**To: robot design team. Subject: faucet finishing robot, kick-off**

A rental firm leases finishing cells to faucet makers. It wants a six-axis, floor-mounted robot with a gripper that takes rough brass mixer bodies from a pallet and holds them against grinding and polishing belts. Between leases the same arm may carry other tools. Its units run two shifts, get knocked, and return full of slurry.

We plan 1,500 a year. Works cost should stay below EUR 21,000 without the control cabinet.

**What it must do**
- Carry 60 kg at the tool flange, gripper included, with 2.05 m reach from the first axis to the wrist centre.
- Press a faucet against the belt with 250 N.
- Turn at least 320° about its column.
- Reach 150°/s on the three main axes and 220°/s on the wrist axes.
- Return to a taught point within 0.1 mm.
- Keep its hold on the faucet if air or power fails. The arm must then hold its pose, and a fitter must be able to free it by hand.

**What it must fit**
- Tool flange to ISO 9409-1-100-6-M8.
- Faucet outlet thread M20 x 1.5.
- Cabinet supply: 400 V three-phase drives and 24 V. Air: 6 bar.
- Base, with its connectors, on a 600 x 800 mm floor plate.
- At most 550 kg with gripper, for the firm's lift truck.

**Conditions**
- IP67 for the arm; the gripper may be open.
- The firm's depot must be able to renew worn and crash-damaged pieces, and find every axis's zero again without a measuring system.

We machine, grind, cut gears, work sheet metal, paint and assemble in house. Foundries, forges, moulders, heat treaters, board makers and drive suppliers are within a day's drive.

**Design reasoning**

**What 60 kg at 2.05 m asks**

I start with the arm stretched out level. With axis 2 set 175 mm ahead of the column, a 900 mm lower arm, and a forearm 960 mm long and 175 mm above the elbow, the reach is 175 + 900 + √(960² + 175²) = 2,051 mm. The tool face lies another 135 mm out, so the payload alone asks 590 N x 2.01 m = 1,190 N m of axis 2 and 590 N x 1.11 m = 655 N m of axis 3. With the arm's own weight I estimate 2,950 and 1,150 N m.

The belt loads the wrist. The far side of a faucet stands about 394 mm from the tool face, or 529 mm from axis 5. Then 250 N x 0.529 m = 132 N m, and gripper and wrist weight bring it to about 160 N m.

The first choice is where the elbow's drive sits. A motor at the shoulder with a parallel rod would take some 30 kg off the elbow and save 30 x 9.81 x 0.9 = 265 N m at axis 2, under a tenth of the load. For that I would get two more joints in the slurry and a smaller elbow range. The drive goes into the elbow housing. A balancer would relieve axis 2 as well, but by my estimate a 3,100 N m reducer holds the arm without one, and the cost aim decides against the extra unit.

The wrist could be driven from behind the elbow through three nested shafts. Those would fill the forearm, where I want the cables. Two 3.1 kg motors inside the wrist cost axis 2 about 6.2 x 9.81 x 1.64 = 100 N m. I accept that, and the forearm becomes one tube with a 34 mm bore.

**Drives**

Cost also asks for few motor types. One 20 N m motor serves axes 1 and 2, an 8 N m motor serves axis 3, and one 2.7 N m type serves axes 4, 5 and 6. Taking 80 to 85 % efficiency, or the reducer's rating where that is lower:

- Axis 1: 147.6 to 1, 1,960 N m.
- Axis 2: 187.2 to 1, 3,100 N m against 2,950.
- Axis 3: 186.6 to 1, 1,225 N m against 1,150.
- Axis 4: 100 to 1, 220 N m against about 160.
- Axis 5: 87 to 1, 200 N m against about 160.
- Axis 6: 67 to 1, 120 N m. The belt at the end of a faucet asks 250 N x 0.085 m = 21 N m.

Axes 1 to 3 each have a spur stage ahead of a hollow 41 to 1 cycloidal reducer. Play in the spur stage is divided by 41. At axis 2, 0.1 mm at the teeth becomes about 0.05 mm at the tool. On axis 1 a direct gear pair would put the 155 mm motor's flank 26 mm from the axis, over the mouth of the 80 mm cable tube. The motor therefore stands 210 mm back, and a 79-tooth idler bridges the gap.

Axis 4 uses a planetary gearhead and a 20 to 80 tooth pair. Two taper roller bearings carry the forearm tube. Axes 5 and 6 are belt-driven, axis 6 through a mitre pair on axis 5. Every motor is bought with a spring-applied brake and a resolver.

**Castings**

Base, frame and lower arm are ductile iron. It is cheap for its stiffness, and much of its mass sits low or near axis 2. At 1,500 a year, sand moulds with cores suit these hollow shapes; they ask for about 1.5° of draft, walls of 7 mm or more, and openings through which the cores are held and cleared. At the elbow each kilogram costs axis 2 about 9 N m, and further out more, so the elbow and wrist housings are cast aluminium.

The nose and forearm tube stay iron, as does the small tilt housing. An aluminium nose on an iron tube would shift the bearing setting by about 164 mm x 11 x 10⁻⁶ x 40 K = 0.07 mm when warm.

The spur gears are 16MnCr5, hobbed and case-hardened. The main stages run at 10 to 13 m/s, so their flanks need grinding to grade 5. Lids and sheet plates are laser cut from mild steel and gaskets are die cut from NBR.

**Cables, slurry and crashes**

The main harness runs through the centre of axis 1, along a covered duct under motor 2, through axis 2, up inside the lower arm and through axis 3. The cable tubes have inside diameters of 72, 42 and 42 mm. Between its clamps at axis 1 the harness has 1,120 mm of length, so half a turn twists it by about 160° per metre if the whole length shares the twist. A second harness goes through the forearm and unplugs behind the elbow's rear cover.

Base, duct, arm, elbow and wrist form one closed cable room. The gripper's air hose rises through axis 1, leaves the frame by a gland and runs outside from there. The firm can change the coiled hoses along the forearm without opening the arm. The forearm's seals run on hardened sleeves, so a worn lip track costs a sleeve and not a tube.

For a full turn of axis 1, a fixed stop would take away its own width. I hang a swinging steel pawl on the frame, which a lug on the base swings aside and then jams at about ±182°. Rubber blocks stop axes 2, 3 and 5. All of these end a drift and are renewed after a crash. Each joint has a pair of 4 mm gauge holes, so a two-pin gauge finds zero. Six buttons on the base release one brake each, as long as 24 V reaches the base. For a power cut, each robot comes with a 24 V, 2 Ah battery box, which is kept charged beside it. The box's plug takes the place of the cabinet's in the base's power socket, and feeds only the buttons. As the cabinet's plug also carries the motors' 400 V, and the mains may return, the cabinet must be locked off before it is pulled.

**Holding a faucet without air**

On the pallet, each faucet is already screwed to a mandrel with a 25 mm shank. A 63 mm cylinder drives a tapered jaw into a slanted hole in that shank, with 0.6 N/mm² x 3,117 mm² = 1,870 N. A collet would grip a plain shank, but would need a spring or constant air. At 6°, jaw and guide lock themselves if friction exceeds about 0.052 on each.

With friction of 0.1, the wedge pulls the mandrel's collar home with about 1,870 / tan 17.4° = 6 kN. On the collar's 19.5 mm radius that resists 116 N m. The belt's 250 N tips it with 57 N m. The valve's spring keeps the jaw shut when current fails.

**Assembly and service**

Each main reducer gets its cable tube, dowel and spur wheel on the bench. The frame is built with two reducers and bolted to the base; lower arm, elbow, nose and wrist follow. The main harness is fed in from the open duct with its plugs on, then the covers close. Oil, zeroing and the gripper come last. Wrist belts slide on from the side, and sliding the motor plate tensions them.

**Check against the brief**

- Reach: met, 2,051 mm.
- Payload: not shown. Held at full reach with its centre at the flange face, it and the arm take about 95 % of the rating of axes 2 and 3, by estimated weights. Another 17 kg at the elbow would use up axis 2, and the drawn links are 34 kg over budget, so their moments must be summed before release, and castings lightened if need be. Hard cycles at full stretch are to be tested. By the estimate, axis 3 has 75 N m left there, so a 60 kg tool's centre may lie at most 75 / 590 = 0.127 m beyond the flange.
- 250 N at the belt: met for the press alone, about 160 of 200 N m at axis 5. That axis can take (200 - 28) / 0.529 = 325 N in all, so the belt's drag must still be added.
- Column turn: met, 360°.
- Speed: met without load by the gearing, 175°/s on the main axes and at least 250°/s on the wrist. Axis 2 then runs its motor at 5,460 of 5,500 rpm. With 60 kg it is to be tested: lifting at full stretch at 150°/s takes 2,950 N m x 2.62 rad/s = 7.7 kW at the arm, or over 9 kW from a 4.5 kW motor, which can only be a short peak. The motor's torque curve must allow it, or axis 2 needs a stronger one.
- Repeatability: to be tested. Axis 4 may have 0.0005 rad of play, or 0.2 mm at the mandrel's end with the wrist bent square, twice the limit, so points should be approached from one side. If that doesn't cure it, axis 4 needs a tighter gearhead and mesh.
- Floor plate: met, 512 x 708 mm over the sockets, which leaves 92 mm for the cabinet's plugs.
- Mass: met by estimate. The budget is 443 kg; the drawn links add up to nearer 477 kg. To be weighed.
- IP67: to be tested. Some joints rely on sealing compound.
- Hold without air or power: to be tested. At full stretch motor 2's brake must hold up to 2,950 / 187.2 = 16 N m, and the jaw's lock must stand belt vibration.
- Freeing the arm by hand: met by calculation, with the battery box. Without it the buttons would do nothing in a power cut, because they only switch the cabinet's 24 V to the brakes. The largest brake takes 1 A, so 2 Ah last about two hours. The wires to motor 3 lose the most, 0.7 A x 6.7 m x 0.051 Ω/m = 0.24 V, which leaves its brake 23.8 V. Before release, the box must be shown to open each of the six brakes. Axes 2 to 5 can drop once freed, so both arm and tool must be slung or propped first.
- Depot repair and zeroing: met by sleeves, renewable stops and gauge holes.
- Flange, faucet thread, air and electrical supply: met, with six M8 on a 100 mm circle, an M20 x 1.5 mandrel, 6 bar at the jaw, 400 V motors and 24 V brakes.
- Cost: not costed, so the EUR 21,000 stays open until drives and castings are quoted. Shared motors, iron sand castings and the missing balancer serve it.
- Two-shift life: not shown. Gears, bearings and reducers need a life sum. At the end of axis 4's range the forearm's harness twists by 400° / 0.72 m = 556° per metre; its cables must be rated for that, or the range cut.

Some points stay open. Grade 5 flank grinding must be bought in, unless our own gear shop can hold it. First castings need X-rays at their thick places. The gripper passes the wrist by under 10 mm at the end of axis 5's range. The buffer touches 2° later, which takes about 161 mm x tan 2° = 6 mm of that, so once it is squeezed they may collide. The gap must be worked out, and the adapter lengthened if it closes. The rubber blocks would let axis 2 go 150° forward, which with the base on the floor would put the elbow's axis 284 mm under it. The controller therefore ends the range at 100°. There the elbow's axis stands 495 - 900 x sin 10° = 339 mm high, and its housing reaches at most √(168² + 287²) = 333 mm from that axis. No rubber block backs this limit, and 0.4° of overrun uses up the 6 mm between, so the frame's forward lug must be moved to stop axis 2 before the floor does, and the range cut by a few more degrees to leave the rubber room to squeeze. Nose, forearm and tool can still touch the floor, so taught paths must keep them off it.

design.py (build123d, millimetres) builds the pieces and their assembly, and ends with product, the parts list, where each made piece names the folder of its shop programs. Its other words: bodies: what moves as one, the first standing still; joins: how the copies of a body hold; joints: a tree, each at 0 in the pose drawn; stops: copies that meet at the end of a range; couples: gears, screws, belts and cables; followers: pushed along until they touch; cables: drawn only; order: each copy with the way it comes from, and how far; show: about six seconds of the product at work; stands: false if it is held, hung or bolted down; mounted: what a wall, door or bench holds; pushed: stays until it is moved on; yearly: how many are made in a year; spec: the ratings, loads, sizes and flows of such a product; drives: what moves each axis; tools: tool points with their payload; harnesses: wires and cables with their ends, holds and runs, cut to length. Part 1 of 5:

FILE: design.py
import math
from collections import namedtuple
from functools import cache

from build123d import *


# Axes. Each link is drawn with the lower arm upright and the forearm level: x forward, y to the left.
SHOULDER = (175, 495)  # axis 2, before axis 1 and above the floor
ARM_LENGTH = 900
ELBOW_RISE = 175  # axis 4 above axis 3
FOREARM_LENGTH = 960
FLANGE_REACH = 135
POSE = {1: 0, 2: 9, 3: 23, 4: 0, 5: -30, 6: 0}
RANGE = {1: (-180, 180), 2: (-90, 150), 3: (-180, 75), 4: (-400, 400), 5: (-125, 120), 6: (-400, 400)}
KEPT_RANGE = RANGE | {2: (RANGE[2][0], 100)}  # with the base on the floor, the controller stops axis 2 before the elbow comes down
SPEED = {1: 175, 2: 175, 3: 175, 4: 250, 5: 250, 6: 360}

# Shop sizes
DRAFT = 1.5
SLIP = 0.04  # comes off a spigot
GRIP = 0.04  # goes onto a pressed bush, and comes off the seat of a bearing cup
SNUG = 0.01  # k6: goes onto a keyed shaft or a ball bearing's journal, and comes off its seat
SHRUNK = 0.0011  # of the diameter: goes onto a shaft that a gear is shrunk on
LARGE_SLIP = 0.1  # comes off the spigots of the main reducers and of the forearm
RELIEF = (2.3, 3)  # DIN 76, pitch 1.5: off the diameter, width
LEAD_IN = 0.5
EDGE_BREAK, CAST_EDGE = 0.5, 1.5  # edges that a hand meets: the chamfer of a cut one, the round of a cast one
RAMP_ANGLE, PILOT_RAMP, MOTOR_RAMP = 30, 3, 1.5  # lead-ins that an O-ring passes: angle to the bore, lengths
GASKET = 1
SHEET = 3.04
PLATE = 6.35
WASHER, CLIP_LEGS = 1.6, 2.4
AIR_THREAD = 9.73  # G1/8
PITCH = {3: 0.5, 4: 0.7, 5: 0.8, 6: 1, 8: 1.25, AIR_THREAD: 0.907, 10: 1.5, 12: 1.75, 16: 1.5, 20: 1.5, 25: 1.5}
TAP_DRILL = {3: 2.5, 4: 3.3, 5: 4.2, 6: 5, 8: 6.8, AIR_THREAD: 8.8, 10: 8.5, 12: 10.2, 16: 14.5, 25: 23.5}
CLEAR = {3: 3.4, 4: 4.5, 5: 5.5, 6: 6.6, 8: 9, 10: 11, 12: 13.5}
HEAD = {3: (5.5, 2.5), 4: (7, 3), 5: (8.5, 4), 6: (10, 5), 8: (13, 6), 10: (16, 8), 12: (18, 10)}  # ISO 4762: head, key
KEY = {12: (4, 1.8), 14: (5, 2.3), 19: (6, 2.8), 20: (6, 2.8), 24: (8, 3.3), 55: (16, 2.4)}  # DIN 6885: width, depth in the hub; the hollow forearm takes the low form
DOWEL, DOWEL_TRAVEL = 8, 0.5  # a dowel's slot leaves it so much room each way
GAUGE_PIN = 4


def polar(radius, angle, centre=(0, 0)):
    return centre[0] + radius * math.cos(math.radians(angle)), centre[1] + radius * math.sin(math.radians(angle))


def ring(circle, count, first=0, centre=(0, 0)):
    return [polar(circle / 2, first + 360 * k / count, centre) for k in range(count)]


def grid(us, vs):
    return [(u, v) for u in us for v in vs]


def oblong(u0, u1, v0, v1, radius):
    """An outline is a list of corner circles (u, v, radius), anticlockwise; a negative radius is a hollow."""
    return [(u0 + radius, v0 + radius, radius), (u1 - radius, v0 + radius, radius), (u1 - radius, v1 - radius, radius), (u0 + radius, v1 - radius, radius)]


def square(side, radius, centre=(0, 0)):
    return oblong(centre[0] - side / 2, centre[0] + side / 2, centre[1] - side / 2, centre[1] + side / 2, radius)


# Servo motors with brake and resolver; flange on z = 0, shaft toward +z
Motor = namedtuple("Motor", "side length flange pilot circle screw shaft reach plugs")
LARGE_MOTOR = Motor(155, 320, 16, 130, 165, 10, 24, 50, ("M23 6", "M17 12"))
ELBOW_MOTOR = Motor(115, 195, 13, 95, 130, 8, 19, 44, ("Mini-Fit 2x3", "Micro-Fit 2x6"))
WRIST_MOTOR = Motor(80, 150, 8, 70, 90, 5, 14, 35, ("Mini-Fit 2x3", "Micro-Fit 2x6"))

# Hollow cycloidal reducers. That of axis 1 is of the flat kind, with cranks round a wide bore (as RV-200C).
# Those of axes 2 and 3 are of the long kind, with twin discs on one central eccentric and a narrow bore (as TwinSpin 300 and 220 H).
# The case's seat on z = 0, the carrier toward +z
Reducer = namedtuple("Reducer", "outside pilot flange back front case_circle case_screw carrier circle screw angles dowel shaft tube seal")
TURN_REDUCER = Reducer(358, 310, 35, 42, 62, 334, 12, 250, 210, 12, tuple(range(15, 360, 30)), 0, 130, 80, (80, 100, 10))
SHOULDER_REDUCER = Reducer(298, 250, 70, 42, 94, 274, 12, 212, 180, 12, (80, 100, *range(160, 400, 20)), 50, 100, 50, (50, 65, 8))
ELBOW_REDUCER = Reducer(230, 194, 39, 24, 62, 212, 8, 150, 124, 10, (260, 280, *range(13, 180, 22)), 320, 100, 50, (50, 65, 8))
MAIN_RATIO = 41
CASE_SCREWS = 12
CARRIER_RECESS = 4
RIM_GAP = 3  # between a housing's rim and the link that turns before it
PILOT_LAND = 12
TUBE_STEP = 2  # a cable tube's press seat is so much wider than its seal land

# Spur stages, case-hardened, their flanks ground to ISO 1328 grade 5. Those of axes 1 to 3 run in oil at 10, 13 and 10 m/s at most
Stage = namedtuple("Stage", "module pinion wheel width toward thinned")
STAGE = {1: Stage(1.5, 30, 108, 22, 180, 0.05), 2: Stage(1.5, 30, 137, 22, 167.5, 0.05), 3: Stage(1.25, 29, 132, 18, -33.5, 0.05), 4: Stage(2, 20, 80, 20, -90, 0.01)}
TURN_MOTOR = 210  # behind axis 1; an idler bridges the way from its pinion to the wheel
IDLER_TEETH, IDLER_BEARING, IDLER_SEAT = 79, (20, 47, 20.6), 21  # bearing 3204
REDUCER = {1: TURN_REDUCER, 2: SHOULDER_REDUCER, 3: ELBOW_REDUCER}
MOTOR = {1: LARGE_MOTOR, 2: LARGE_MOTOR, 3: ELBOW_MOTOR, 4: WRIST_MOTOR, 5: WRIST_MOTOR, 6: WRIST_MOTOR}
CENTRE = {1: (0, 0), 2: SHOULDER, 3: (0, 0), 4: (0, 0)}
PINION_AT = {n: polar(TURN_MOTOR if n == 1 else s.module * (s.pinion + s.wheel) / 2, s.toward, CENTRE[n]) for n, s in STAGE.items()}
TO_WHEEL, TO_PINION = (STAGE[1].module * (IDLER_TEETH + teeth) / 2 for teeth in (STAGE[1].wheel, STAGE[1].pinion))
IDLER_ANGLE = STAGE[1].toward - math.degrees(math.acos((TO_WHEEL ** 2 + TURN_MOTOR ** 2 - TO_PINION ** 2) / (2 * TO_WHEEL * TURN_MOTOR)))
IDLER_AT = polar(TO_WHEEL, IDLER_ANGLE)
RIM = {n: r.front - CARRIER_RECESS - RIM_GAP for n, r in REDUCER.items()}  # from the seat to the housing's rim
ROOM = {n: r.back + STAGE[n].width + 8 for n, r in REDUCER.items()}  # from the seat to the gear room's end wall
MOTOR_WALL = 22
MOTOR_SCREW_HOLE, MOTOR_SCREW_BOSS = 19.5, 2  # greatest depth of the motors' screw holes, and height of the raw bosses behind them, under which the gears run

# End stops, just beyond RANGE
OVERRUN = 2
DAMPER, DAMPER_PAD, DAMPER_FLOOR = (28, 44, 24), -163, 7  # axes 2 and 3: a rubber block on each side of a lug of the lower arm
STOP_LUG = {2: (25, 160), 3: (16, 130)}  # half width of that lug, and where the blocks begin, from the axis
DAMPER_SCREWS = grid((9,), (-11, 11))
PAWL_AT, PAWL_FACE, PAWL_HALF, PAWL_LENGTH, PAWL_SWING = (0, 272), -193, 14, 92, 33  # axis 1: a hanging pawl gives way to either side, so that the axis makes a full turn
PAWL_PLATE, PAWL_PIVOT, TURN_LUG = 19.05, (12, 20), (222, 20)
BUFFER, BUFFER_STUD, BUFFER_AT = (25, 15), 12, 86  # axis 5: two rubber buffers in the fork's throat

BUNDLE = {"base": 21, "arm": 15, "air": 13, "leads": 18}  # bores of the cable clips

# Base
BASE_TOP = 204
BASE_RADIUS = (205, 188)
BASE_WALL = 8
DECK = 22  # the plate under the reducer
FOOT = 22
FOOT_OUTLINE = [(214, -214, 42), (400, 0, -190), (214, 214, 42), (-160, 214, 42), (-160, -214, 42)]
ANCHORS = grid((214, -160), (-214, 214)) + grid((27,), (-232, 232))
ANCHOR_HOLE, ANCHOR_SEAT, ANCHOR_FACE = 18.5, 36, FOOT - 1.5
BOX_REAR, BOX_TOP, BOX_HALF = -416, 176, 140
BOTTOM_PLATE, BOTTOM_RECESS = 370, 10
BOTTOM_SCREWS = ring(350, 12, 15)
PANEL = oblong(-128, 128, 8, 164, 24)
PANEL_SCREWS = grid((-100, 0, 100), (17, 155)) + grid((-119, 119), (86,))
LID = oblong(-408, -222, -126, 126, 24)
LID_SCREWS = grid((-399, -231), (-50, 50)) + grid((-365, -265), (-117, 117))
SEAT_LAND = 18  # width of the land under a plate
POWER_SOCKET, SIGNAL_SOCKET, USER_SOCKET, AIR_INLET = (0, 62), (-86, 62), (82, 56), (82, 92)
SOCKET_SCREWS, EARTH_PIN = grid((-51.5, 51.5), (46, 78)), (-37, 0)
POWER_PINS = grid((-25, -9), (-10, 0, 10)) + grid((4, 11, 21, 28), (-10.5, -3.5, 3.5, 10.5))  # six of 40 A, sixteen of 16 A
SIGNAL_SCREWS = ring(36, 4, 45, SIGNAL_SOCKET)
EARTH_AT = (-60, 118)
EARTH_BAR, EARTH_BAR_AT, EARTH_PAD, EARTH_BAR_SCREWS = (12, 98, 10), (-340, -55), 22, grid((0,), (-42, 42))
MEASURING_BOARD, MEASURING_AT = (74, 150), (-348, -22)
BRAKE_BOARD, BRAKE_AT = (50, 150), (-276, -22)
BOARD, BOARD_MARGIN, STANDOFF = 1.6, 5, 12
BUTTONS = [(10, -50 + 20 * k) for k in range(6)]
BATTERY_AT, BATTERY_EARS = (-315, 82), grid((-38, 38), (0,))
BASE_POSTS = [(-142, 19), (-120, 78)]
BULKHEAD, BULKHEAD_WINDOW = (-222, -212), oblong(-60, 95, 55, 140, 25)  # the wall between board room and cable room
OIL_PORT, OIL_WAY, PORT_RING = (0, -TURN_REDUCER.circle / 2), 8, (11, 2)  # under the port in the first reducer's carrier
BASE_DRAIN, BASE_DRAIN_FACE = (0, BASE_TOP - 15), 1 - BASE_RADIUS[1]

# Turning frame
TURN_SEAT = BASE_TOP - CARRIER_RECESS + TURN_REDUCER.front
SKIRT = 190  # radius
FRAME_TOP = TURN_SEAT + ROOM[1] + 14
SEAL_LEDGE = 5  # the seal of axis 1 is pressed against it
DRUM, DRUM_RIM, DRUM_BACK = 158, -135, 38
SHOULDER_SEAT = DRUM_RIM + RIM[2]
GUSSET = [(-72, 318, 20), (110, 318, 20), (130, 590, 66), (72, 615, 30), (-72, 440, 22)]
GUSSET_SIDE, GUSSET_BACK = -122, 8
MOTOR_BOSS, MOTOR_BOSS_START = 104, -26
CABLE_WINDOW, DUCT_POCKET = oblong(-58, 46, 345, 418, 14), oblong(-76, 80, 347, 417, 14)
# Under motor 2, a covered duct leads the harness from axis 1 to axis 2
DUCT = [(-72, 369, 20), (100, 369, 20), (196, 418, 32), (204, 515, 24), (160, 515, 24), (108, 467, -28), (-72, 419, 20)]
DUCT_FOOT, DUCT_FACE, DUCT_LAND, DUCT_COVER = [(-72, 345, 20), (120, 345, 20), (148, 354, -7)], 58, 16, 64
DUCT_SCREWS = [(-84, 394), (-45, 357), (30, 357), (138, 370.5), (220, 420), (220, 500), (174, 531), (144, 465), (60, 431), (-30, 431)]
DUCT_SOCKETS = {"motor": [(118, 410), (170, 410)], "resolver": [(92, 378), (186, 450)]}  # for axes 1 and 2
SOCKET = {"motor": (23, 25), "resolver": (17, 20)}  # plug's thread, mounting thread
FRAME_CLIP, FRAME_EARTH, FRAME_EARTH_FACE, LEAD_POST = (52, 378), (198, 430), 46, (-25, 376)
AIR_GLAND, AIR_GLAND_THREAD = (-36.5, 371), 25  # it holds hose and cable on the frame, beside the lower arm's sweep
FRAME_PLUGS = [polar(112, 50, SHOULDER), polar(140, -90, SHOULDER)]  # filler, and drain at the floor of the oil room
FILLER, DRAIN, DRAIN_FACE = (-40, 152), (0, TURN_SEAT + 20), SKIRT - 1.5  # this drain empties the room round the first reducer

# Lower arm: height, half width, outer face
ARM_ROWS = [(0, 117, -290), (150, 114, -290), (720, 88, -274), (900, 86, -272)]
ARM_INSIDE, ARM_PARTING, ARM_BEVEL, ARM_WALL = -166, -178, 36, 7
ARM_FLANGES = (154, 100)
ARM_FOOT = DRUM_RIM - RIM_GAP
SHOULDER_BOLT_FACE, ELBOW_BOLT_FACE = -168, -184
LOWER_OVAL, UPPER_OVAL = (98, 42, 26), (846, 31, 24)  # height, half width, half height
OVAL_FACES = (-293, -276)
ARM_BOSSES, ARM_BOSS_FACE = grid((-84, 84), (275,)) + grid((-78, 78), (530,)), -284
HATCH, HATCH_FACE = oblong(-48, 48, 310, 610, 24), -161
HATCH_SCREWS = grid((-39, 39), (335, 460, 585))
ARM_POSTS, ARM_EARTH, ARM_POST_FACE = grid((16,), (385, 535)), (-18, 480), -256  # inside, facing the hatch
DRESS_CLIPS = [((-2, 200), -294, 0), ((-22, 660), -282, 0), ((18, 775), -279, -40)]  # screw, face, turn

# Elbow housing
ELBOW_RIM, ELBOW_DRUM = -157, 125
ELBOW_SEAT = ELBOW_RIM + RIM[3]
HOUSE_OUTLINE = [(-123, 42, 32), (129, 14, 32), (129, 256, 32), (-123, 238, 32)]
HOUSE_HALF, HOUSE_EDGE, HOUSE_WALL = 125, 24, 7
BELLY = [(-120, 8, 38), (-75, -55, 48), (0, -87, 48), (129, -101, 34), (129, 12, 34)]
BELLY_RIGHT, BELLY_FACE, SIDE_COVER = -90, 128, 51
HOUSE_BOSS = (90, 240)  # on the right side
SIDE_SCREWS = [(153, 14), (60, 36), (-40, 36), (-147, 12), (-102, -82), (-2, -125), (110, -128), (156, -75)]  # the last two stand clear of motor 3
HOUSE_REAR, HOUSE_FRONT, REAR_COVER = -160, 168, 32
REAR_OUTLINE = oblong(-114, 114, 50, 262, 32)
REAR_SCREWS = grid((-104, 104), (100, 212)) + grid((-55, 55), (60, 252))
COVER_LAND = 18
LIFTING_PAD, LIFTING_HOLES = 304, grid((-80, 20), (0,))
HOUSE_POST, ELBOW_PLUGS = (-76, -8), [(108, -108), (138, -52)]
HOUSE_TIE, HOUSE_TIE_FACE = (-39, ELBOW_RISE), -85  # screw of the cable bracket
VALVE_AT, VALVE_FACE = (0, -66), 168
VALVE_SCREWS = grid((-22, 22), (-66,))

# Nose and forearm tube, along axis 4
PEAR = [(0, -100, 76), (0, 0, 112)]
PEAR_SCREWS = [polar(102, a) for a in range(-10, 200, 40)] + [polar(66, a, PINION_AT[4]) for a in (195, 245, 295, 345)]
PEAR_DOWELS = grid((-79, 79), (-78,))
GEAR_PLATE = 12
NOSE_ROOT = HOUSE_FRONT + GEAR_PLATE
NOSE_FLANGE, NOSE_SHOULDER, NOSE_END = 16, 234, 410
NOSE_RADIUS = (85, 73)
REAR_BEARING, FRONT_BEARING = (60, 110, 23.75, 22, 19), (70, 125, 26.25, 24, 21)  # 30212 and 30214
REAR_CONE, FRONT_CONE = 228, 392
NOSE_SEAL, TAIL_SEAL, DUST_RING = (100, 130, 10), (50, 72, 8), (105, 125, 5.5)
NOSE_SLEEVE, TAIL_SLEEVE, SLEEVE_LENGTH = 92, 44, 18  # bores of the hardened sleeves that the seals run on
ROLL_WHEEL_AT, ROLL_HUB, ROLL_SEAT, LOCKNUT = 214, 30, 55, (60, 80, 11)  # the wheel lies behind its shoulder
TUBE_TAIL, TUBE_BORE = 162, 34
GEARHEAD, GEARHEAD_PILOT, GEARHEAD_FLANGE, GEARHEAD_CIRCLE, GEARHEAD_SHAFT, GEARHEAD_RATIO = 105, 60, (106, 9), 94, 20, 25
MESH_TRAVEL = 0.3  # the gearhead slides so far to and from the wheel; a jack screw sets the mesh to 0.02 of play

# Wrist, about its centre
WRIST_REAR, WRIST_FLANGE, WRIST_PILOT = -345, 152, 108
WRIST_SCREWS, WRIST_DOWEL = ring(131, 10, 18), [polar(65.5, 0)]
TUBE_END = FOREARM_LENGTH + WRIST_REAR
TUBE_FLANGE = 14
TUBE_BACK = TUBE_END - TUBE_FLANGE
WRIST_HALF, FORK_GAP, WRIST_CROWN, WRIST_COVER = 89, 65, 9, 50
BELT_PITCH, PULLEY_TEETH, BELT_WIDTH, BELT_PLANE = 5, 24, 15, 114
BELT = {5: 475, 6: 650}
WRIST_MOTOR_AT = {n: (-(length - BELT_PITCH * PULLEY_TEETH) / 2, 0) for n, length in BELT.items()}
WRIST_OUTLINE = [(*WRIST_MOTOR_AT[6], 67), (0, 0, 90)]
WRIST_COVER_SCREWS = [polar(82, a) for a in (-85, -30, 30, 85)] + grid((-112,), (-72, 72)) + grid((-224,), (-62.5, 62.5)) + [(-324, 0)]
MOTOR_PLATE = [(24, -47, 7), (35, -30, 7), (35, 30, 7), (24, 47, 7), (-24, 47, 7), (-35, 30, 7), (-35, -30, 7), (-24, -47, 7)]
MOTOR_PLATE_SCREWS = grid((-23, 23), (-47, 47))
PLATE_RELIEF, PLATE_RELIEF_SHIFT = (17, 7.5), (-2, 0)  # diameter and depth, and its place from a rear screw of the plate
Compact = namedtuple("Compact", "outside body case_circle case_screw flange length carrier circle screw count ratio")
TILT_REDUCER = Compact(140, 112, 127, 6, (30, 42), 42, 88, 68, 8, 6, 87)  # output face on z = 0
FLANGE_REDUCER = Compact(122, 96, 110, 5, (11, 23), 59, 80, 48, 6, 8, 67)
TILT_HALF, TILT_BARREL, TILT_NOSE, OUTPUT_RECESS = 62, 50, 94, 3
TRUNNION, TRUNNION_SPIGOT, TRUNNION_END, TRUNNION_SCREWS = 80, 46, 91, ring(62, 4, 45)
CHEEK_BEARING, SHAFT_BEARING = (80, 100, 10), (12, 28, 8)  # 61816 and 6001
TILT_SEAL = (75, 100, 10)  # its land passes freely through the cheek bearing
MITRE_TEETH, MITRE_MODULE, MITRE_BACK = 20, 2, 36
TOOL_FLANGE, TOOL_RECESS, TOOL_SCREWS, TOOL_DOWEL = 125, 63, ring(100, 6), [polar(50, 90)]  # ISO 9409-1-100-6-M8
FLANGE_OUTPUT = TILT_NOSE + FLANGE_REDUCER.flange[1]

# Gripper, from the tool flange
ADAPTER = 35  # keeps the gripper clear of the wrist while axis 5 lies on its buffer
CHUCK_END, CHUCK_HALF, CHUCK_BOTTOM, CHUCK_TOP = 160, 38, -34, 67
CHUCK_SCREWS = grid((-26, 26), (-22, 20))
JAW_AT, JAW, JAW_LIFT, JAW_TAPER = 115, 20, 13, 6  # the jaw grips 7 before the stroke ends; its taper locks itself, and holds without air
GUIDE, GUIDE_FLOOR, GUIDE_LENGTH = 30, 14, 36  # DIN 179 bush
SHANK, SHANK_END, SHANK_HOLE, DRIVE_PIN = 25, 80, 13.5, 84
BUSH, BUSH_DEPTH, BUSH_COLLAR = 34, 26, 6
CYLINDER, CYLINDER_LENGTH, STROKE, CYLINDER_SCREWS = 75.5, 69, 20, grid((-28.25, 28.25), (-28.25, 28.25))  # ISO 21287, 63 bore
MANDREL, MANDREL_NECK, MANDREL_END = 40, 290, 330


# Sketches and features. A side is "+X" to "-Z"; its points (u, v) are (y, z), (x, z) or (x, y).

def point(side, level, spot=(0, 0)):
    u, v = spot
    return Vector({"X": (level, u, v), "Y": (u, level, v), "Z": (u, v, level)}[side[-1]])


def sign(side):
    return -1 if side[0] == "-" else 1


def seat(side, level, spot=(0, 0), turn=0):
    """A place on a face, with z out of the face."""
    return Location(Plane(point(side, level, spot), point(side, 0, (1, 0)), point(side, sign(side)))) * Rot(0, 0, turn)


def tangents(circles, inset=0):
    """For each corner circle: where the outline meets it, its middle, and where it leaves."""
    circles = [(u, v, r - inset) for u, v, r in circles]
    normals = [math.degrees(math.atan2(b[1] - a[1], b[0] - a[0]) - math.acos((a[2] - b[2]) / math.dist(a[:2], b[:2]))) for a, b in zip(circles, circles[1:] + circles[:1])]
    arcs = []
    for k, (u, v, r) in enumerate(circles):
        turn = (normals[k] - normals[k - 1]) % 360 - 360 * (r < 0)
        arcs.append([polar(r, normals[k - 1] + turn * share, (u, v)) for share in (0, 0.5, 1)])
    return arcs


def outline(circles, inset=0, axis="Z", level=0):
    if len(circles) == 1:
        return Face(Wire.make_circle(circles[0][2] - inset, Plane(seat(axis, level, circles[0][:2]))))
    arcs = [[point(axis, level, p) for p in arc] for arc in tangents(circles, inset)]
    return Face(Wire([edge for a, b in zip(arcs, arcs[1:] + arcs[:1]) for edge in (Edge.make_three_point_arc(*a), Edge.make_line(a[2], b[0]))]))


def disc(diameter, centre=(0, 0)):
    return [(*centre, diameter / 2)]


def block(axis, circles, start, end, inset=0, draft=0, edge=0, root=0):
    """An outline drawn from start to end; it narrows by draft, and is rounded by edge at the end and by root at the start."""
    way = point(axis, math.copysign(1, end - start))
    with BuildPart() as body:
        sketch = outline(circles, inset, axis, start)
        extrude(sketch if sketch.normal_at().dot(way) > 0 else -sketch, abs(end - start), taper=draft)
        for radius, index in ((edge, -1), (root, 0)):
            if radius:
                fillet(body.faces().sort_by(Axis((0, 0, 0), way))[index].edges(), radius)
    return body.part


def slab(axis, circles, start, end, inset=0, draft=DRAFT, edges=(0, 0), parting=0):
    """A cast body that is widest at its parting."""
    with BuildPart() as body:
        add([block(axis, circles, parting, level, inset, draft, edge) for level, edge in zip((start, end), edges)])
    return body.part


def turned(axis, profile, centre=(0, 0)):
    """A body of revolution from corners (diameter, level), or (diameter, level, radius)."""
    with BuildPart() as body:
        with BuildSketch(Plane.XZ) as section:
            Polygon(*[(p[0] / 2, p[1]) for p in profile], align=None)
            for d, level, radius in (p for p in profile if len(p) == 3):
                fillet(section.vertices().sort_by_distance((d / 2, level, 0))[0], radius)
        revolve(axis=Axis.Z)
    return body.part.moved(seat(axis, 0, centre))


def chamfered(profile, size=LEAD_IN):
    """A turned section, anticlockwise, with its square outer corners broken."""
    out = []
    for a, b, c in zip(profile[-1:] + profile[:-1], profile, profile[1:] + profile[:1]):
        before, after = (Vector((q[0] - p[0]) / 2, q[1] - p[1]) for p, q in ((a, b), (b, c)))
        if b[0] and before.normalized().cross(after.normalized()).Z > 0.999 and min(before.length, after.length) > 1.9 * size:
            out += [(b[0] + 2 * step.X, b[1] + step.Y) for step in (before.normalized() * -size, after.normalized() * size)]
        else:
            out.append(b)
    return out


def sleeve(bore, outside, start, end):
    return [(bore, start), (outside, start), (outside, end), (bore, end)]


# Machined holes. bore: a seat with a lead-in, or with a ramp for an O-ring; spot: a flat whose floor is at level, clear for depth above it;
# slot: d wide, its two spots the centres of its ends. A drill goes no further than deepest.
Cut = namedtuple("Cut", "kind side level spots d depth ramp deepest", defaults=[0, math.inf])


def drill_depth(cut):
    return min(cut.deepest, cut.depth + {"tap": 3 * PITCH.get(cut.d, 0), "ream": 0.35 if cut.d == GAUGE_PIN else 2, "drill": 0}[cut.kind])


def drill_size(cut):
    return {"tap": TAP_DRILL.get(cut.d), "ream": cut.d - (0.2 if cut.d < 13 else 0.5), "drill": cut.d}[cut.kind]


def drill_point(d):
    return d / 2 * math.tan(math.radians(20))


def hole_profile(cut):
    if cut.kind == "spot":
        return sleeve(0, cut.d, 0, cut.depth)
    long, wide = (cut.ramp, cut.ramp * math.tan(math.radians(RAMP_ANGLE))) if cut.ramp else (LEAD_IN, LEAD_IN)
    mouth = [(cut.d, -long), (cut.d + 2 * wide, 0), (0, 0)] if cut.kind in ("bore", "ream") else [(cut.d, 0), (0, 0)]
    if cut.kind == "bore":
        return [(0, -cut.depth), (cut.d, -cut.depth), *mouth]
    d, deep = drill_size(cut), drill_depth(cut)
    step = [] if cut.kind == "drill" else [(d, -cut.depth), (cut.d, -cut.depth)]
    return [(0, -deep - drill_point(d)), (d, -deep), *step, *mouth]


def dowel_slot(side, level, spot, datum, depth):
    """A pilot or a first dowel at datum fixes the place. The slot points at it, so that its own dowel fixes only the angle"""
    angle = math.degrees(math.atan2(spot[1] - datum[1], spot[0] - datum[0]))
    return Cut("slot", side, level, ring(2 * DOWEL_TRAVEL, 2, angle, spot), DOWEL, depth)


def hollows(cut):
    if cut.kind == "slot":
        ends = [(*spot, cut.d / 2) for spot in cut.spots]
        floor, mouth = (cut.level - sign(cut.side) * depth for depth in (cut.depth, LEAD_IN))
        return [block(cut.side, ends, mouth, floor) + block(cut.side, ends, cut.level, mouth, inset=-LEAD_IN, draft=45)]
    hole = turned("Z", hole_profile(cut))
    return [hole.moved(seat(cut.side, cut.level, spot)) for spot in cut.spots]


def machine(cuts):
    """Cuts the holes into the part that is being built."""
    add([hollow for cut in cuts for hollow in hollows(cut)], mode=Mode.SUBTRACT)


def face_rim(part, side, level):
    """The outer edge of the largest flat face at that level."""
    axis = Axis((0, 0, 0), point(side, 1))
    return part.faces().filter_by(axis).filter_by_position(axis, level - 0.01, level + 0.01).sort_by(SortBy.AREA)[-1].outer_wire()


def rim_edges(part, rims):
    return ShapeList(dict.fromkeys(edge for side, level in rims for edge in face_rim(part, side, level).edges()))


def threads(cuts):
    return [{"male": False, "d": c.d, "pitch": PITCH[c.d], "from": point(c.side, c.level, spot), "to": point(c.side, c.level - sign(c.side) * c.depth, spot)} for c in cuts if c.kind == "tap" for spot in c.spots]


def shifted(spots, by):
    return [(p[0] + by[0], p[1] + by[1], *p[2:]) for p in spots]


def flipped(spots):
    return [(p[0], -p[1], *p[2:]) for p in spots[::-1]]


def case_screws(n):
    return ring(REDUCER[n].case_circle, CASE_SCREWS, 15, CENTRE[n])


def carrier_screws(n, centre=(0, 0)):
    return [polar(REDUCER[n].circle / 2, a, centre) for a in REDUCER[n].angles]


def carrier_dowel(n, centre=(0, 0)):
    return [polar(REDUCER[n].circle / 2, REDUCER[n].dowel, centre)]


def motor_screws(motor, centre=(0, 0)):
    return ring(motor.circle, 4, 45, centre)


def other(side):
    return "+-"[side[0] == "+"] + side[1]


def gear_case_cuts(n, side, level):
    """Seats for the reducer, the tube's seal and the motor of a main axis."""
    r, m, s, centre = REDUCER[n], MOTOR[n], sign(side), [CENTRE[n]]
    wall, pad = level - s * ROOM[n], level - s * (ROOM[n] + MOTOR_WALL)
    return [
        Cut("bore", side, level + s * RIM[n], centre, r.outside + 4, RIM[n]),
        Cut("bore", side, level, centre, r.pilot, PILOT_LAND + 1, PILOT_RAMP),
        Cut("tap", side, level, case_screws(n), r.case_screw, round(1.25 * r.case_screw) + 8),
        Cut("bore", side, wall, centre, r.seal[1], r.seal[2]),
        Cut("bore", other(side), pad, [PINION_AT[n]], m.pilot, MOTOR_WALL + 1, MOTOR_RAMP),
        Cut("tap", other(side), pad, motor_screws(m, PINION_AT[n]), m.screw, m.screw + 7, deepest=MOTOR_SCREW_HOLE),
    ]


def bosses(axis, spots, d, start, end):
    """Metal behind blind holes, so that they don't open a sealed room."""
    return [block(axis, disc(d, spot), start, end, edge=2) for spot in spots]


def motor_screw_bosses(n, axis, wall, way):
    return [block(axis, disc(MOTOR[n].screw + 14, spot), wall - way, wall + MOTOR_SCREW_BOSS * way, draft=30) for spot in motor_screws(MOTOR[n], PINION_AT[n])]


def gauge_hole(side, level, spot, depth=4):
    """Each joint has a pair of these, which a two-pin gauge enters when the axis stands at zero"""
    return Cut("ream", side, level, [spot], GAUGE_PIN, depth)


def stop_lugs(n, start):
    """The outlines of the two lugs that the lower arm's dampers meet, from start outward."""
    (half, inner), (low, high) = STOP_LUG[n], RANGE[n] if n == 2 else [180 - end for end in RANGE[n][::-1]]
    face, tip, r = half + DAMPER[0], inner + DAMPER[1] - 4, 6
    corners = [(face + r, start + r), (face + 29 + 0.3 * (tip - start - 2 * r), start + r), (face + 29, tip - r), (face + r, tip - r)]
    return [[(*polar(hand * u, -angle, polar(v, 90 - angle, CENTRE[n])), r) for u, v in corners[::hand]] for hand, angle in ((-1, low - OVERRUN), (1, high + OVERRUN))]


# Base

PORT_FLOOR = BASE_TOP - CARRIER_RECESS - 0.75 * PORT_RING[1]
BASE_CUTS = [
    Cut("bore", "-Z", 0, [(0, 0)], BOTTOM_PLATE + 2, BOTTOM_RECESS),
    Cut("tap", "-Z", BOTTOM_RECESS, BOTTOM_SCREWS, 5, 14),
    Cut("spot", "-Z", BASE_TOP - DECK + 2, carrier_screws(1), 22, 4),
    Cut("spot", "-Z", BASE_TOP - DECK + 2, BASE_POSTS, 13, 4),
    Cut("tap", "-Z", BASE_TOP - DECK + 2, BASE_POSTS, 6, 12),
    Cut("ream", "-Z", 0, ANCHORS[:2], 25, 8),  # for the guide sleeves
    Cut("drill", "-Z", 0, ANCHORS, ANCHOR_HOLE, FOOT + 1),
    Cut("spot", "+Z", ANCHOR_FACE, ANCHORS, ANCHOR_SEAT, 4),
    Cut("bore", "+Z", BASE_TOP, [(0, 0)], TURN_REDUCER.carrier, CARRIER_RECESS),
    Cut("drill", "+Z", BASE_TOP - CARRIER_RECESS, carrier_screws(1), CLEAR[12], DECK - 4),
    dowel_slot("+Z", BASE_TOP - CARRIER_RECESS, *carrier_dowel(1), (0, 0), 11),
    Cut("tap", "+Z", BOX_TOP, LID_SCREWS, 5, 10),
    Cut("tap", "-X", BOX_REAR, PANEL_SCREWS, 5, 10),
    Cut("spot", "+Z", PORT_FLOOR, [OIL_PORT], PORT_RING[0] + 2 * PORT_RING[1], 2),
    Cut("drill", "+Z", PORT_FLOOR, [OIL_PORT], OIL_WAY, PORT_FLOOR - BASE_DRAIN[1]),
    Cut("spot", "-Y", BASE_DRAIN_FACE, [BASE_DRAIN], 16, 3),
    Cut("drill", "-Y", BASE_DRAIN_FACE, [BASE_DRAIN], TAP_DRILL[AIR_THREAD], OIL_PORT[1] + OIL_WAY / 2 + 1 - BASE_DRAIN_FACE),
    Cut("tap", "-Y", BASE_DRAIN_FACE, [BASE_DRAIN], AIR_THREAD, 10),
]
BASE_JIG = [gauge_hole("+Y", 189, (0, BASE_TOP - 9)), Cut("tap", "+Z", EARTH_PAD, shifted(EARTH_BAR_SCREWS, EARTH_BAR_AT), 5, 13)]
BASE_RIMS = [("-Z", 0), ("-X", BOX_REAR)]
ANCHOR_MOUTHS = [Cut("bore", "+Z", FOOT, ANCHORS, ANCHOR_SEAT, FOOT - ANCHOR_FACE), Cut("bore", "+Z", ANCHOR_FACE, ANCHORS, ANCHOR_HOLE, FOOT)]  # these lie open, and have their edges broken


@cache
def base_skin():
    low, high = BASE_RADIUS
    with BuildPart() as skin:
        add(block("Z", FOOT_OUTLINE, 0, FOOT, draft=3, edge=4))
        add(turned("Z", [(0, 0), (2 * low, 0), (2 * high, BASE_TOP, CAST_EDGE), (0, BASE_TOP)]))
        add(block("Z", oblong(BOX_REAR - 30, -90, -BOX_HALF, BOX_HALF, 12), 0, BOX_TOP, draft=2, edge=CAST_EDGE))
        for x, y in ANCHORS[:4]:  # a rib toward each corner bolt
            with Locations(Rot(0, 0, math.degrees(math.atan2(y, x)))):
                add(foot_rib(math.hypot(x, y) - 26))
        add(block("Z", oblong(170, TURN_LUG[0], -TURN_LUG[1], TURN_LUG[1], 4), BASE_TOP, 0, draft=-1))  # it meets the pawl
        split(bisect_by=Plane.YZ.offset(BOX_REAR))
    return skin.part


def foot_rib(toe):
    with BuildPart() as rib:
        loft([outline(oblong(170, toe, -9, 9, 5), level=FOOT - 6), outline(oblong(170, 190, -6, 6, 5), level=130)])
    return rib.part


@cache
def base_room():
    low, high = (2 * (r - BASE_WALL) for r in BASE_RADIUS)
    with BuildPart() as room:
        add(block("Z", oblong(BOX_REAR + 8, -80, -BOX_HALF, BOX_HALF, 22), 9, BOX_TOP - 16, inset=BASE_WALL, draft=2, edge=5, root=5))
        add([block("Z", disc(low), 0, FOOT, draft=3), block("X", square(4 * BOX_HALF, 1), *BULKHEAD)], mode=Mode.SUBTRACT)
        add(block("Z", shifted(oblong(-10, 10, -53, 53, 6), EARTH_BAR_AT), 0, EARTH_PAD, draft=3), mode=Mode.SUBTRACT)
        add(block("X", BULKHEAD_WINDOW, BULKHEAD[0] - 1, BULKHEAD[1] + 1))
        add(turned("Z", [(0, -4), (330, -4), (330, FOOT), (low - 4, FOOT, 5), (high + 4, BASE_TOP - DECK, 8), (74, BASE_TOP - DECK, 6), (74, BASE_TOP + 4), (0, BASE_TOP + 4)]))
        add(block("Z", oblong(-11, 11, -BASE_RADIUS[0], OIL_PORT[1] + 14, 8), BASE_TOP - DECK + 1, BASE_TOP - DECK - 4, draft=5), mode=Mode.SUBTRACT)  # rib under the oil way
        add(block("Z", LID, BOX_TOP - 30, BOX_TOP + 4, inset=SEAT_LAND))
        add(block("X", PANEL, BOX_REAR + 30, BOX_REAR - 4, inset=SEAT_LAND))
    return room.part


def make_base():
    with BuildPart() as base:
        add(base_skin())
        chamfer(rim_edges(base, BASE_RIMS), EDGE_BREAK)
        add(base_room(), mode=Mode.SUBTRACT)
        machine(BASE_CUTS + ANCHOR_MOUTHS + BASE_JIG)
    return base.part


# Turning frame

TURN_PAD = TURN_SEAT + ROOM[1] + MOTOR_WALL
SHOULDER_PAD = SHOULDER_SEAT + ROOM[2] + MOTOR_WALL
FILLER_FACE, PINION_FLOOR, PINION_CASE_HALF = FRAME_TOP - 6, 291, 84
GLAND_FACE = GUSSET_SIDE + 1.5
IDLER_FOOT = TURN_SEAT + TURN_REDUCER.back + 3
IDLER_FACE = IDLER_FOOT + IDLER_BEARING[2]
IDLER_CUT = Cut("bore", "-Z", IDLER_FACE, [IDLER_AT], IDLER_BEARING[0] - GRIP / 2, IDLER_SEAT)
PAWL_POCKET = [(*polar(6, 90, PAWL_AT), PAWL_HALF - 6 * math.sin(math.radians(PAWL_SWING))), *[(*polar(PAWL_LENGTH, hand * PAWL_SWING - 90, PAWL_AT), PAWL_HALF) for hand in (-1, 1)]]
FRAME_CUTS = [
    *gear_case_cuts(1, "-Z", TURN_SEAT),
    *gear_case_cuts(2, "-Y", SHOULDER_SEAT),
    Cut("spot", "-Z", IDLER_FACE, [IDLER_AT], 28, 3),
    Cut("spot", "+Z", FILLER_FACE, [FILLER], 22, 6),
    Cut("tap", "+Z", FILLER_FACE, [FILLER], 16, 12),
    Cut("spot", "+Y", DRAIN_FACE, [DRAIN], 22, 3),
    Cut("tap", "+Y", DRAIN_FACE, [DRAIN], 16, 28),
    Cut("spot", "+Y", DRUM_BACK - 1.5, FRAME_PLUGS, 22, 3),
    Cut("tap", "+Y", DRUM_BACK - 1.5, FRAME_PLUGS, 16, 17),
    Cut("spot", "+Y", FRAME_EARTH_FACE, [FRAME_EARTH], 22, 3),
    Cut("spot", "-Y", GLAND_FACE, [AIR_GLAND], 35, 3),
    Cut("tap", "-Y", GLAND_FACE, [AIR_GLAND], AIR_GLAND_THREAD, 12),
]
FRAME_JIG = [gauge_hole("+Y", SKIRT, (0, BASE_TOP + 12)), gauge_hole("+X", SHOULDER[0] + DRUM + 0.3, (DRUM_RIM + 9, SHOULDER[1]), 8), Cut("tap", "-X", PAWL_FACE, [PAWL_AT], 10, 20),
             Cut("tap", "+Y", DUCT_FACE, DUCT_SCREWS, 5, 10.5), Cut("tap", "+Y", DUCT_FACE, [FRAME_CLIP], 6, 10), Cut("tap", "+Y", FRAME_EARTH_FACE, [FRAME_EARTH], 5, 12)]
FRAME_RIMS = [("-Z", TURN_SEAT - RIM[1]), ("+Z", TURN_PAD)]
CLIP_LUG = [(FRAME_CLIP[0], FRAME_TOP, 12), (*FRAME_CLIP, 9)]


@cache
def frame_skin():
    rim, x1 = TURN_SEAT - RIM[1], PINION_AT[1][0]
    with BuildPart() as skin:
        add(turned("Z", [(0, rim), (2 * SKIRT, rim), (2 * SKIRT, 296, 30), (2 * SKIRT - 34, FRAME_TOP - 5, 10), (0, FRAME_TOP)]))
        add(slab("Y", oblong(x1 - 86, -114, PINION_FLOOR - 3, TURN_PAD + 30, 14), -PINION_CASE_HALF, PINION_CASE_HALF, edges=(9, 9)))  # pinion case of axis 1
        split(bisect_by=Plane.XY.offset(TURN_PAD), keep=Keep.BOTTOM)
        add(block("Y", oblong(x1, -116, PINION_FLOOR - 2, FRAME_TOP - 4, 12), 0, 110, draft=DRAFT, edge=9))  # round the idler
        add(slab("Y", oblong(-TURN_LUG[0], -150, rim + 2, PINION_FLOOR + 12, 8), -80, 80, edges=(5, 5)))  # cheeks of the pawl
        add(turned("Y", [(0, DRUM_RIM), (2 * DRUM, DRUM_RIM, CAST_EDGE), (2 * DRUM + 6, 0), (2 * DRUM + 4, DRUM_BACK, 5), (0, DRUM_BACK)], SHOULDER))
        add(slab("Y", GUSSET, GUSSET_SIDE, GUSSET_BACK, edges=(14, 5)))
        add(slab("Y", disc(2 * MOTOR_BOSS, PINION_AT[2]), MOTOR_BOSS_START, SHOULDER_PAD, edges=(16, CAST_EDGE)))
        add(block("Y", DUCT_FOOT + DUCT[2:], DUCT_FACE, 1, draft=-DRAFT))
        add([block("Y", lug, start, DRUM_RIM + 1, inset=-3, draft=1.2) for lug, start in zip(stop_lugs(2, 100), (GUSSET_SIDE + 12, 0))])
        add([block("Y", lug, DRUM_RIM + 3, DAMPER_PAD + 2, draft=1, edge=CAST_EDGE) for lug in stop_lugs(2, 150)])
        add(block("Y", oblong(92, 140, 620, 676, 10), 0, DRUM_RIM + 6, draft=DRAFT, edge=5))
    return skin.part


@cache
def frame_rooms():
    """The oil rooms of axes 1 and 2, and the dry well and duct for the cables."""
    top, back = TURN_SEAT + ROOM[1], SHOULDER_SEAT + ROOM[2]
    with BuildPart() as turn_room:
        land = TURN_SEAT + PILOT_LAND
        add(turned("Z", [(0, land), (314, land), (314, land + 22), (352, land + 22, 5), (330, top, 6), (86, top), (86, FRAME_TOP + 4), (0, FRAME_TOP + 4)]))
        add(block("Z", square(148, 30, PINION_AT[1]), PINION_FLOOR + 9, top, edge=4, root=4))
        add(block("Z", disc(STAGE[1].module * IDLER_TEETH + 10, IDLER_AT), PINION_FLOOR + 10, top - 0.5, edge=3, root=3))
        add(motor_screw_bosses(1, "Z", top, -1), mode=Mode.SUBTRACT)
        add(block("Z", disc(27, IDLER_AT), FRAME_TOP, IDLER_FACE - 2), mode=Mode.SUBTRACT)
    with BuildPart() as shoulder_room:
        land, way = SHOULDER_SEAT + PILOT_LAND, SHOULDER_REDUCER.tube + 6
        add(turned("Y", [(0, land), (254, land), (254, land + 23), (298, land + 23, 6), (298, back, 6), (way, back), (way, DRUM_BACK + 8), (0, DRUM_BACK + 8)], SHOULDER))
        add(block("Y", disc(2 * MOTOR_BOSS - 22, PINION_AT[2]), MOTOR_BOSS_START + 12, back - 0.5, edge=4, root=8))
        add(motor_screw_bosses(2, "Y", back, -1), mode=Mode.SUBTRACT)
    with BuildPart() as well:
        add(block("Y", GUSSET, GUSSET_SIDE + 9, -2, inset=11, root=6))
        split(bisect_by=Plane.XY.offset(CABLE_WINDOW[0][1] - CABLE_WINDOW[0][2]))
        add(block("Y", disc(2 * DRUM + 4, SHOULDER), DRUM_RIM, 0), mode=Mode.SUBTRACT)
        add(block("Y", disc(2 * MOTOR_BOSS - 4, PINION_AT[2]), 0, MOTOR_BOSS_START, edge=16), mode=Mode.SUBTRACT)
        add(block("Y", stop_lugs(2, 100)[0], DRUM_RIM, GUSSET_SIDE + 20, edge=4), mode=Mode.SUBTRACT)
        add([block("Y", CABLE_WINDOW, -40, 20), block("Y", DUCT_POCKET, GUSSET_BACK, DRUM_BACK + 3)])
        add(block("Y", disc(2 * DRUM + 2, SHOULDER), DRUM_RIM, 60), mode=Mode.SUBTRACT)
        add([block("Y", DUCT, DRUM_BACK, DUCT_FACE + 4, inset=DUCT_LAND), block("Z", disc(TURN_REDUCER.tube + 12), FRAME_TOP - 2, FRAME_TOP + 22)])
        add([block("Y", CLIP_LUG, DRUM_BACK + 2, DUCT_FACE + 3), block("Y", disc(20, FRAME_EARTH), DRUM_BACK - 1, FRAME_EARTH_FACE + 2, draft=5)], mode=Mode.SUBTRACT)
        add(block("Z", disc(TURN_REDUCER.seal[1] + 14), top, top + TURN_REDUCER.seal[2] + SEAL_LEDGE, edge=CAST_EDGE), mode=Mode.SUBTRACT)  # boss behind the seal
    return turn_room.part, shoulder_room.part, well.solids().sort_by(SortBy.VOLUME)[-1]


def pawl_pocket():
    return block("X", PAWL_POCKET, PAWL_FACE, -TURN_LUG[0] - 2)


def make_frame():
    with BuildPart() as frame:
        add(frame_skin())
        chamfer(rim_edges(frame, FRAME_RIMS), EDGE_BREAK)
        for room in frame_rooms():
            add(room, mode=Mode.SUBTRACT)
        add(pawl_pocket(), mode=Mode.SUBTRACT)
        machine([*FRAME_CUTS, IDLER_CUT, *FRAME_JIG])
    return frame.part


# Lower arm

ELBOW = (0, ARM_LENGTH)
ARM_HEAD = ELBOW_RIM - RIM_GAP
DAMPERS_AT = [seat("+Y", DAMPER_PAD, (hand * STOP_LUG[n][0], z + way * (STOP_LUG[n][1] + DAMPER[1] / 2)), 90 - 90 * hand) for n, z, way in ((2, 0, 1), (3, ARM_LENGTH, -1)) for hand in (-1, 1)]
DAMPER_HOLES = [(hole.X, hole.Z) for hole in ((place * Pos(*spot)).position for place in DAMPERS_AT for spot in DAMPER_SCREWS)]
OVAL_WALL, ARM_EARTH_FACE = 12, ARM_POST_FACE - 1.5
ARM_CUTS = [
    Cut("bore", "+Y", ARM_FOOT, [(0, 0)], SHOULDER_REDUCER.carrier, CARRIER_RECESS),
    Cut("bore", "+Y", ARM_HEAD, [ELBOW], ELBOW_REDUCER.carrier, CARRIER_RECESS),
    Cut("drill", "+Y", ARM_FOOT - CARRIER_RECESS, carrier_screws(2), CLEAR[12], 32),
    Cut("drill", "+Y", ARM_HEAD - CARRIER_RECESS, carrier_screws(3, ELBOW), CLEAR[10], 24),
    dowel_slot("+Y", ARM_FOOT - CARRIER_RECESS, *carrier_dowel(2), (0, 0), 11),
    dowel_slot("+Y", ARM_HEAD - CARRIER_RECESS, *carrier_dowel(3, ELBOW), ELBOW, 11),
    Cut("tap", "+Y", HATCH_FACE, HATCH_SCREWS, 5, 10),
    Cut("tap", "+Y", DAMPER_PAD, DAMPER_HOLES, 6, 11),
    Cut("spot", "+Y", ARM_EARTH_FACE, [ARM_EARTH], 22, 3),
    Cut("spot", "-Y", SHOULDER_BOLT_FACE, carrier_screws(2), 22, 10),
    Cut("spot", "-Y", ELBOW_BOLT_FACE, carrier_screws(3, ELBOW), 18, 6),
    Cut("tap", "-Y", ARM_BOSS_FACE, ARM_BOSSES, 8, 10),
    *[Cut("tap", "-Y", face, [spot], 6, 10) for spot, face, turn in DRESS_CLIPS],
]
ARM_JIG = [gauge_hole("+X", ARM_FLANGES[0] - 0.7, (ARM_FOOT - 9, 0), 9), gauge_hole("+Z", ARM_LENGTH + ARM_FLANGES[1] - 0.3, (0, ARM_HEAD - 9)), Cut("tap", "+Y", ARM_POST_FACE, ARM_POSTS, 6, 10),
           Cut("tap", "+Y", ARM_EARTH_FACE, [ARM_EARTH], 5, 12)]
ARM_RIMS = [("+Y", HATCH_FACE)]


def arm_section(half, face, inset=0):
    """Widest at the parting near the inner side, and bevelled toward the outer face."""
    right = [(half - ARM_BEVEL - 8, face + 20, 20), (half - 23, face + ARM_BEVEL + 5, 20), (half - 12, ARM_PARTING, 12)]
    return [(u, v, r - inset) for u, v, r in right + [(-u, v, r) for u, v, r in right[::-1]]]


def arm_body(inset=0):
    with BuildPart() as body:
        loft([outline(arm_section(half, face, inset), level=z) for z, half, face in ARM_ROWS], ruled=True)
    return body.part


def oval(size, level, grow=0):
    z, a, b = size
    return Face(Wire([Edge.make_ellipse(a + grow, b + grow, Plane(seat("-Y", level, (0, z))))]))

@cache
def arm_skin():
    with BuildPart() as skin:
        add(arm_body())
        for (z, half, face), flange, level in zip((ARM_ROWS[0], ARM_ROWS[-1]), ARM_FLANGES, (ARM_FOOT, ARM_HEAD)):
            add(turned("Y", [(0, face - 1), (2 * (half - ARM_BEVEL) + 2, face - 1, 20), (2 * half - 3, face + ARM_BEVEL - 4, 20), (2 * half + 2, ARM_PARTING - 8, 4),
                             (2 * flange - 1, ARM_PARTING - 7, 5), (2 * flange, ARM_PARTING), (2 * flange - 2, level, CAST_EDGE), (0, level)], (0, z)))
        for size, face in zip((LOWER_OVAL, UPPER_OVAL), OVAL_FACES):
            loft([oval(size, face + 8, 8), oval(size, face, 6)])
        add([block("Y", disc(30, spot), ARM_BOSS_FACE + 34, ARM_BOSS_FACE, draft=6) for spot in ARM_BOSSES])
        add([block("Y", disc(26, spot), face + 10, face, draft=6) for spot, face, turn in DRESS_CLIPS])
        add(block("Y", HATCH, ARM_INSIDE - 3, HATCH_FACE, inset=-2, draft=5))
        for (half, inner), z, way in zip(STOP_LUG.values(), (0, ARM_LENGTH), (1, -1)):  # lugs and pads for the dampers
            ends = sorted(z + way * reach for reach in (inner - 1, inner + DAMPER[1] + 2))
            add(block("Y", oblong(-half - DAMPER[0] - 1, half + DAMPER[0] + 1, *ends, 4), ARM_INSIDE - 3, DAMPER_PAD, draft=3))
            add(block("Y", oblong(-half, half, ends[0] + 1, ends[1] - 1, 4), DAMPER_PAD, DAMPER_PAD + DAMPER[2] + 1, draft=1, edge=CAST_EDGE))
        add(turned("Y", [(242, ARM_INSIDE - 1, 5), (286, ARM_INSIDE - 1, 5), (291, ARM_FOOT + 6), (236, ARM_FOOT + 6)]), mode=Mode.SUBTRACT)
    return skin.part


ARM_POCKETS = [(0, 1, 109, 70, 54, SHOULDER_BOLT_FACE - 6), (ARM_LENGTH, -1, 79, 47, 2, ELBOW_BOLT_FACE - 2)]  # axis, way to the arm, outer and inner radius, end, floor


@cache
def arm_rooms():
    """The cable way from axis to axis, and the two horseshoe pockets for the screws."""
    pockets = []
    with BuildPart() as way:
        add(arm_body(ARM_WALL))
        for z, toward, outer, inner, end, floor in ARM_POCKETS:
            split(bisect_by=Plane(origin=(0, 0, z + toward * (end + ARM_WALL)), z_dir=(0, 0, toward)))
        add(block("Y", disc(ELBOW_REDUCER.carrier + 30, ELBOW), ARM_INSIDE, ELBOW_BOLT_FACE - 1, edge=5), mode=Mode.SUBTRACT)
        for (z, toward, outer, inner, end, floor), row, n, level in zip(ARM_POCKETS, (ARM_ROWS[0], ARM_ROWS[-1]), (2, 3), (ARM_FOOT, ARM_HEAD)):
            add(block("Y", [(0, z, inner), (0, z + toward * (end + 12), inner)], floor, row[2] + ARM_WALL + 1, inset=ARM_WALL, edge=8))
            add(block("Y", disc(REDUCER[n].tube - 6, (0, z)), floor - 3, level + 4))
        for size, face in zip((LOWER_OVAL, UPPER_OVAL), OVAL_FACES):
            extrude(oval(size, face + 20, -2.5), 24, dir=(0, -1, 0))
        add(block("Y", HATCH, ARM_INSIDE - ARM_WALL - 4, HATCH_FACE + 4, inset=SEAT_LAND))
        add([block("Y", disc(24, spot), ARM_BOSS_FACE, ARM_BOSS_FACE + 22, edge=5) for spot in ARM_BOSSES], mode=Mode.SUBTRACT)
        add(bosses("Y", HATCH_SCREWS, 15, HATCH_FACE, HATCH_FACE - 17) + [boss for spot, face, turn in DRESS_CLIPS for boss in bosses("Y", [spot], 17, face, face + 18)], mode=Mode.SUBTRACT)
        add(bosses("Y", DAMPER_HOLES, 16, DAMPER_PAD, DAMPER_PAD - 19) + bosses("Y", [*ARM_POSTS, ARM_EARTH], 18, ARM_ROWS[0][2], ARM_POST_FACE), mode=Mode.SUBTRACT)
    for (z, toward, outer, inner, end, floor), row in zip(ARM_POCKETS, (ARM_ROWS[0], ARM_ROWS[-1])):
        with BuildPart() as pocket:
            add(block("Y", disc(2 * outer, (0, z)), floor, row[2] - 4, root=4))
            split(bisect_by=Plane(origin=(0, 0, z + toward * end), z_dir=(0, 0, -toward)))
            add(block("Y", [(0, z, inner), (0, z + toward * 90, inner)], floor + 1, row[2] - 5), mode=Mode.SUBTRACT)
        pockets.append(pocket.part)
    return way.part, *pockets


def make_lower_arm():
    with BuildPart() as arm:
        add(arm_skin())
        chamfer(rim_edges(arm, ARM_RIMS), EDGE_BREAK)
        for room in arm_rooms():
            add(room, mode=Mode.SUBTRACT)
        for size, face in zip((LOWER_OVAL, UPPER_OVAL), OVAL_FACES):  # milled seats for the caps
            extrude(oval(size, face), OVAL_WALL, dir=(0, 1, 0), mode=Mode.SUBTRACT)
        machine(ARM_CUTS + ARM_JIG)
    return arm.part


# Elbow housing

ELBOW_WALL = ELBOW_SEAT + ROOM[3]
ELBOW_PAD = ELBOW_WALL + MOTOR_WALL
ROLL_AXIS = (0, ELBOW_RISE)
HOUSE_CUTS = [
    *gear_case_cuts(3, "-Y", ELBOW_SEAT),
    Cut("spot", "-Y", BELLY_RIGHT + 1.5, ELBOW_PLUGS, 16, 3),
    Cut("tap", "-Y", BELLY_RIGHT + 1.5, ELBOW_PLUGS, AIR_THREAD, 18),
    Cut("tap", "+Y", BELLY_FACE, SIDE_SCREWS, 6, 16),
    Cut("tap", "+Y", ELBOW_PAD, [HOUSE_POST], 6, 12),
    Cut("tap", "-X", HOUSE_REAR, REAR_SCREWS, 6, 16),
    Cut("tap", "+X", HOUSE_FRONT, shifted(PEAR_SCREWS, ROLL_AXIS), 8, 20),
    Cut("ream", "+X", HOUSE_FRONT, shifted(PEAR_DOWELS[1:], ROLL_AXIS), DOWEL, 10),
    dowel_slot("+X", HOUSE_FRONT, *shifted(PEAR_DOWELS, ROLL_AXIS), 10),
    Cut("tap", "+X", VALVE_FACE, VALVE_SCREWS, 4, 11),
    Cut("tap", "+Z", LIFTING_PAD, LIFTING_HOLES, 8, 14),
]
HOUSE_JIG = [gauge_hole("+Z", ELBOW_DRUM + 0.3, (0, ELBOW_RIM + 9), 9), Cut("tap", "-X", HOUSE_TIE_FACE, [HOUSE_TIE], 5, 11)]
HOUSE_RIMS = [("+Z", LIFTING_PAD)]


@cache
def house_skin():
    with BuildPart() as pad:  # for lifting eyes and equipment
        add(slab("Y", oblong(-104, 44, 250, LIFTING_PAD + 20, 10), -22, 22, draft=3, edges=(6, 6)))
        split(bisect_by=Plane.XY.offset(LIFTING_PAD), keep=Keep.BOTTOM)
    with BuildPart() as skin:
        add(slab("Y", HOUSE_OUTLINE, -HOUSE_HALF, HOUSE_HALF, edges=(HOUSE_EDGE, HOUSE_EDGE)))
        add(slab("Y", BELLY, BELLY_RIGHT, BELLY_FACE, inset=-3.5, edges=(14, 0)))
        add(block("Y", disc(2 * ELBOW_DRUM + 6), -40, ELBOW_RIM, draft=DRAFT, edge=CAST_EDGE))
        add([block("Y", lug, BELLY_RIGHT + 10, ELBOW_RIM + 4, inset=-1, draft=1) for lug in stop_lugs(3, 60)])
        add([block("Y", lug, ELBOW_RIM + 6, DAMPER_PAD + 2, inset=0.4, draft=1, edge=CAST_EDGE) for lug in stop_lugs(3, 120)])
        split(bisect_by=Plane((HOUSE_FRONT, BELLY_RIGHT + 10, 0), z_dir=polar(1, -DRAFT)), keep=Keep.BOTTOM)
        add(block("X", shifted(PEAR, ROLL_AXIS), 120, HOUSE_FRONT, root=10))
        add(block("X", REAR_OUTLINE, -120, HOUSE_REAR))
        add(block("X", oblong(-36, 36, -84, -48, 8), 150, VALVE_FACE))
        add(block("Y", disc(24, HOUSE_BOSS), 2 - HOUSE_HALF, -HOUSE_HALF - 6, draft=5, edge=2))
        add(pad.part)
    return skin.part
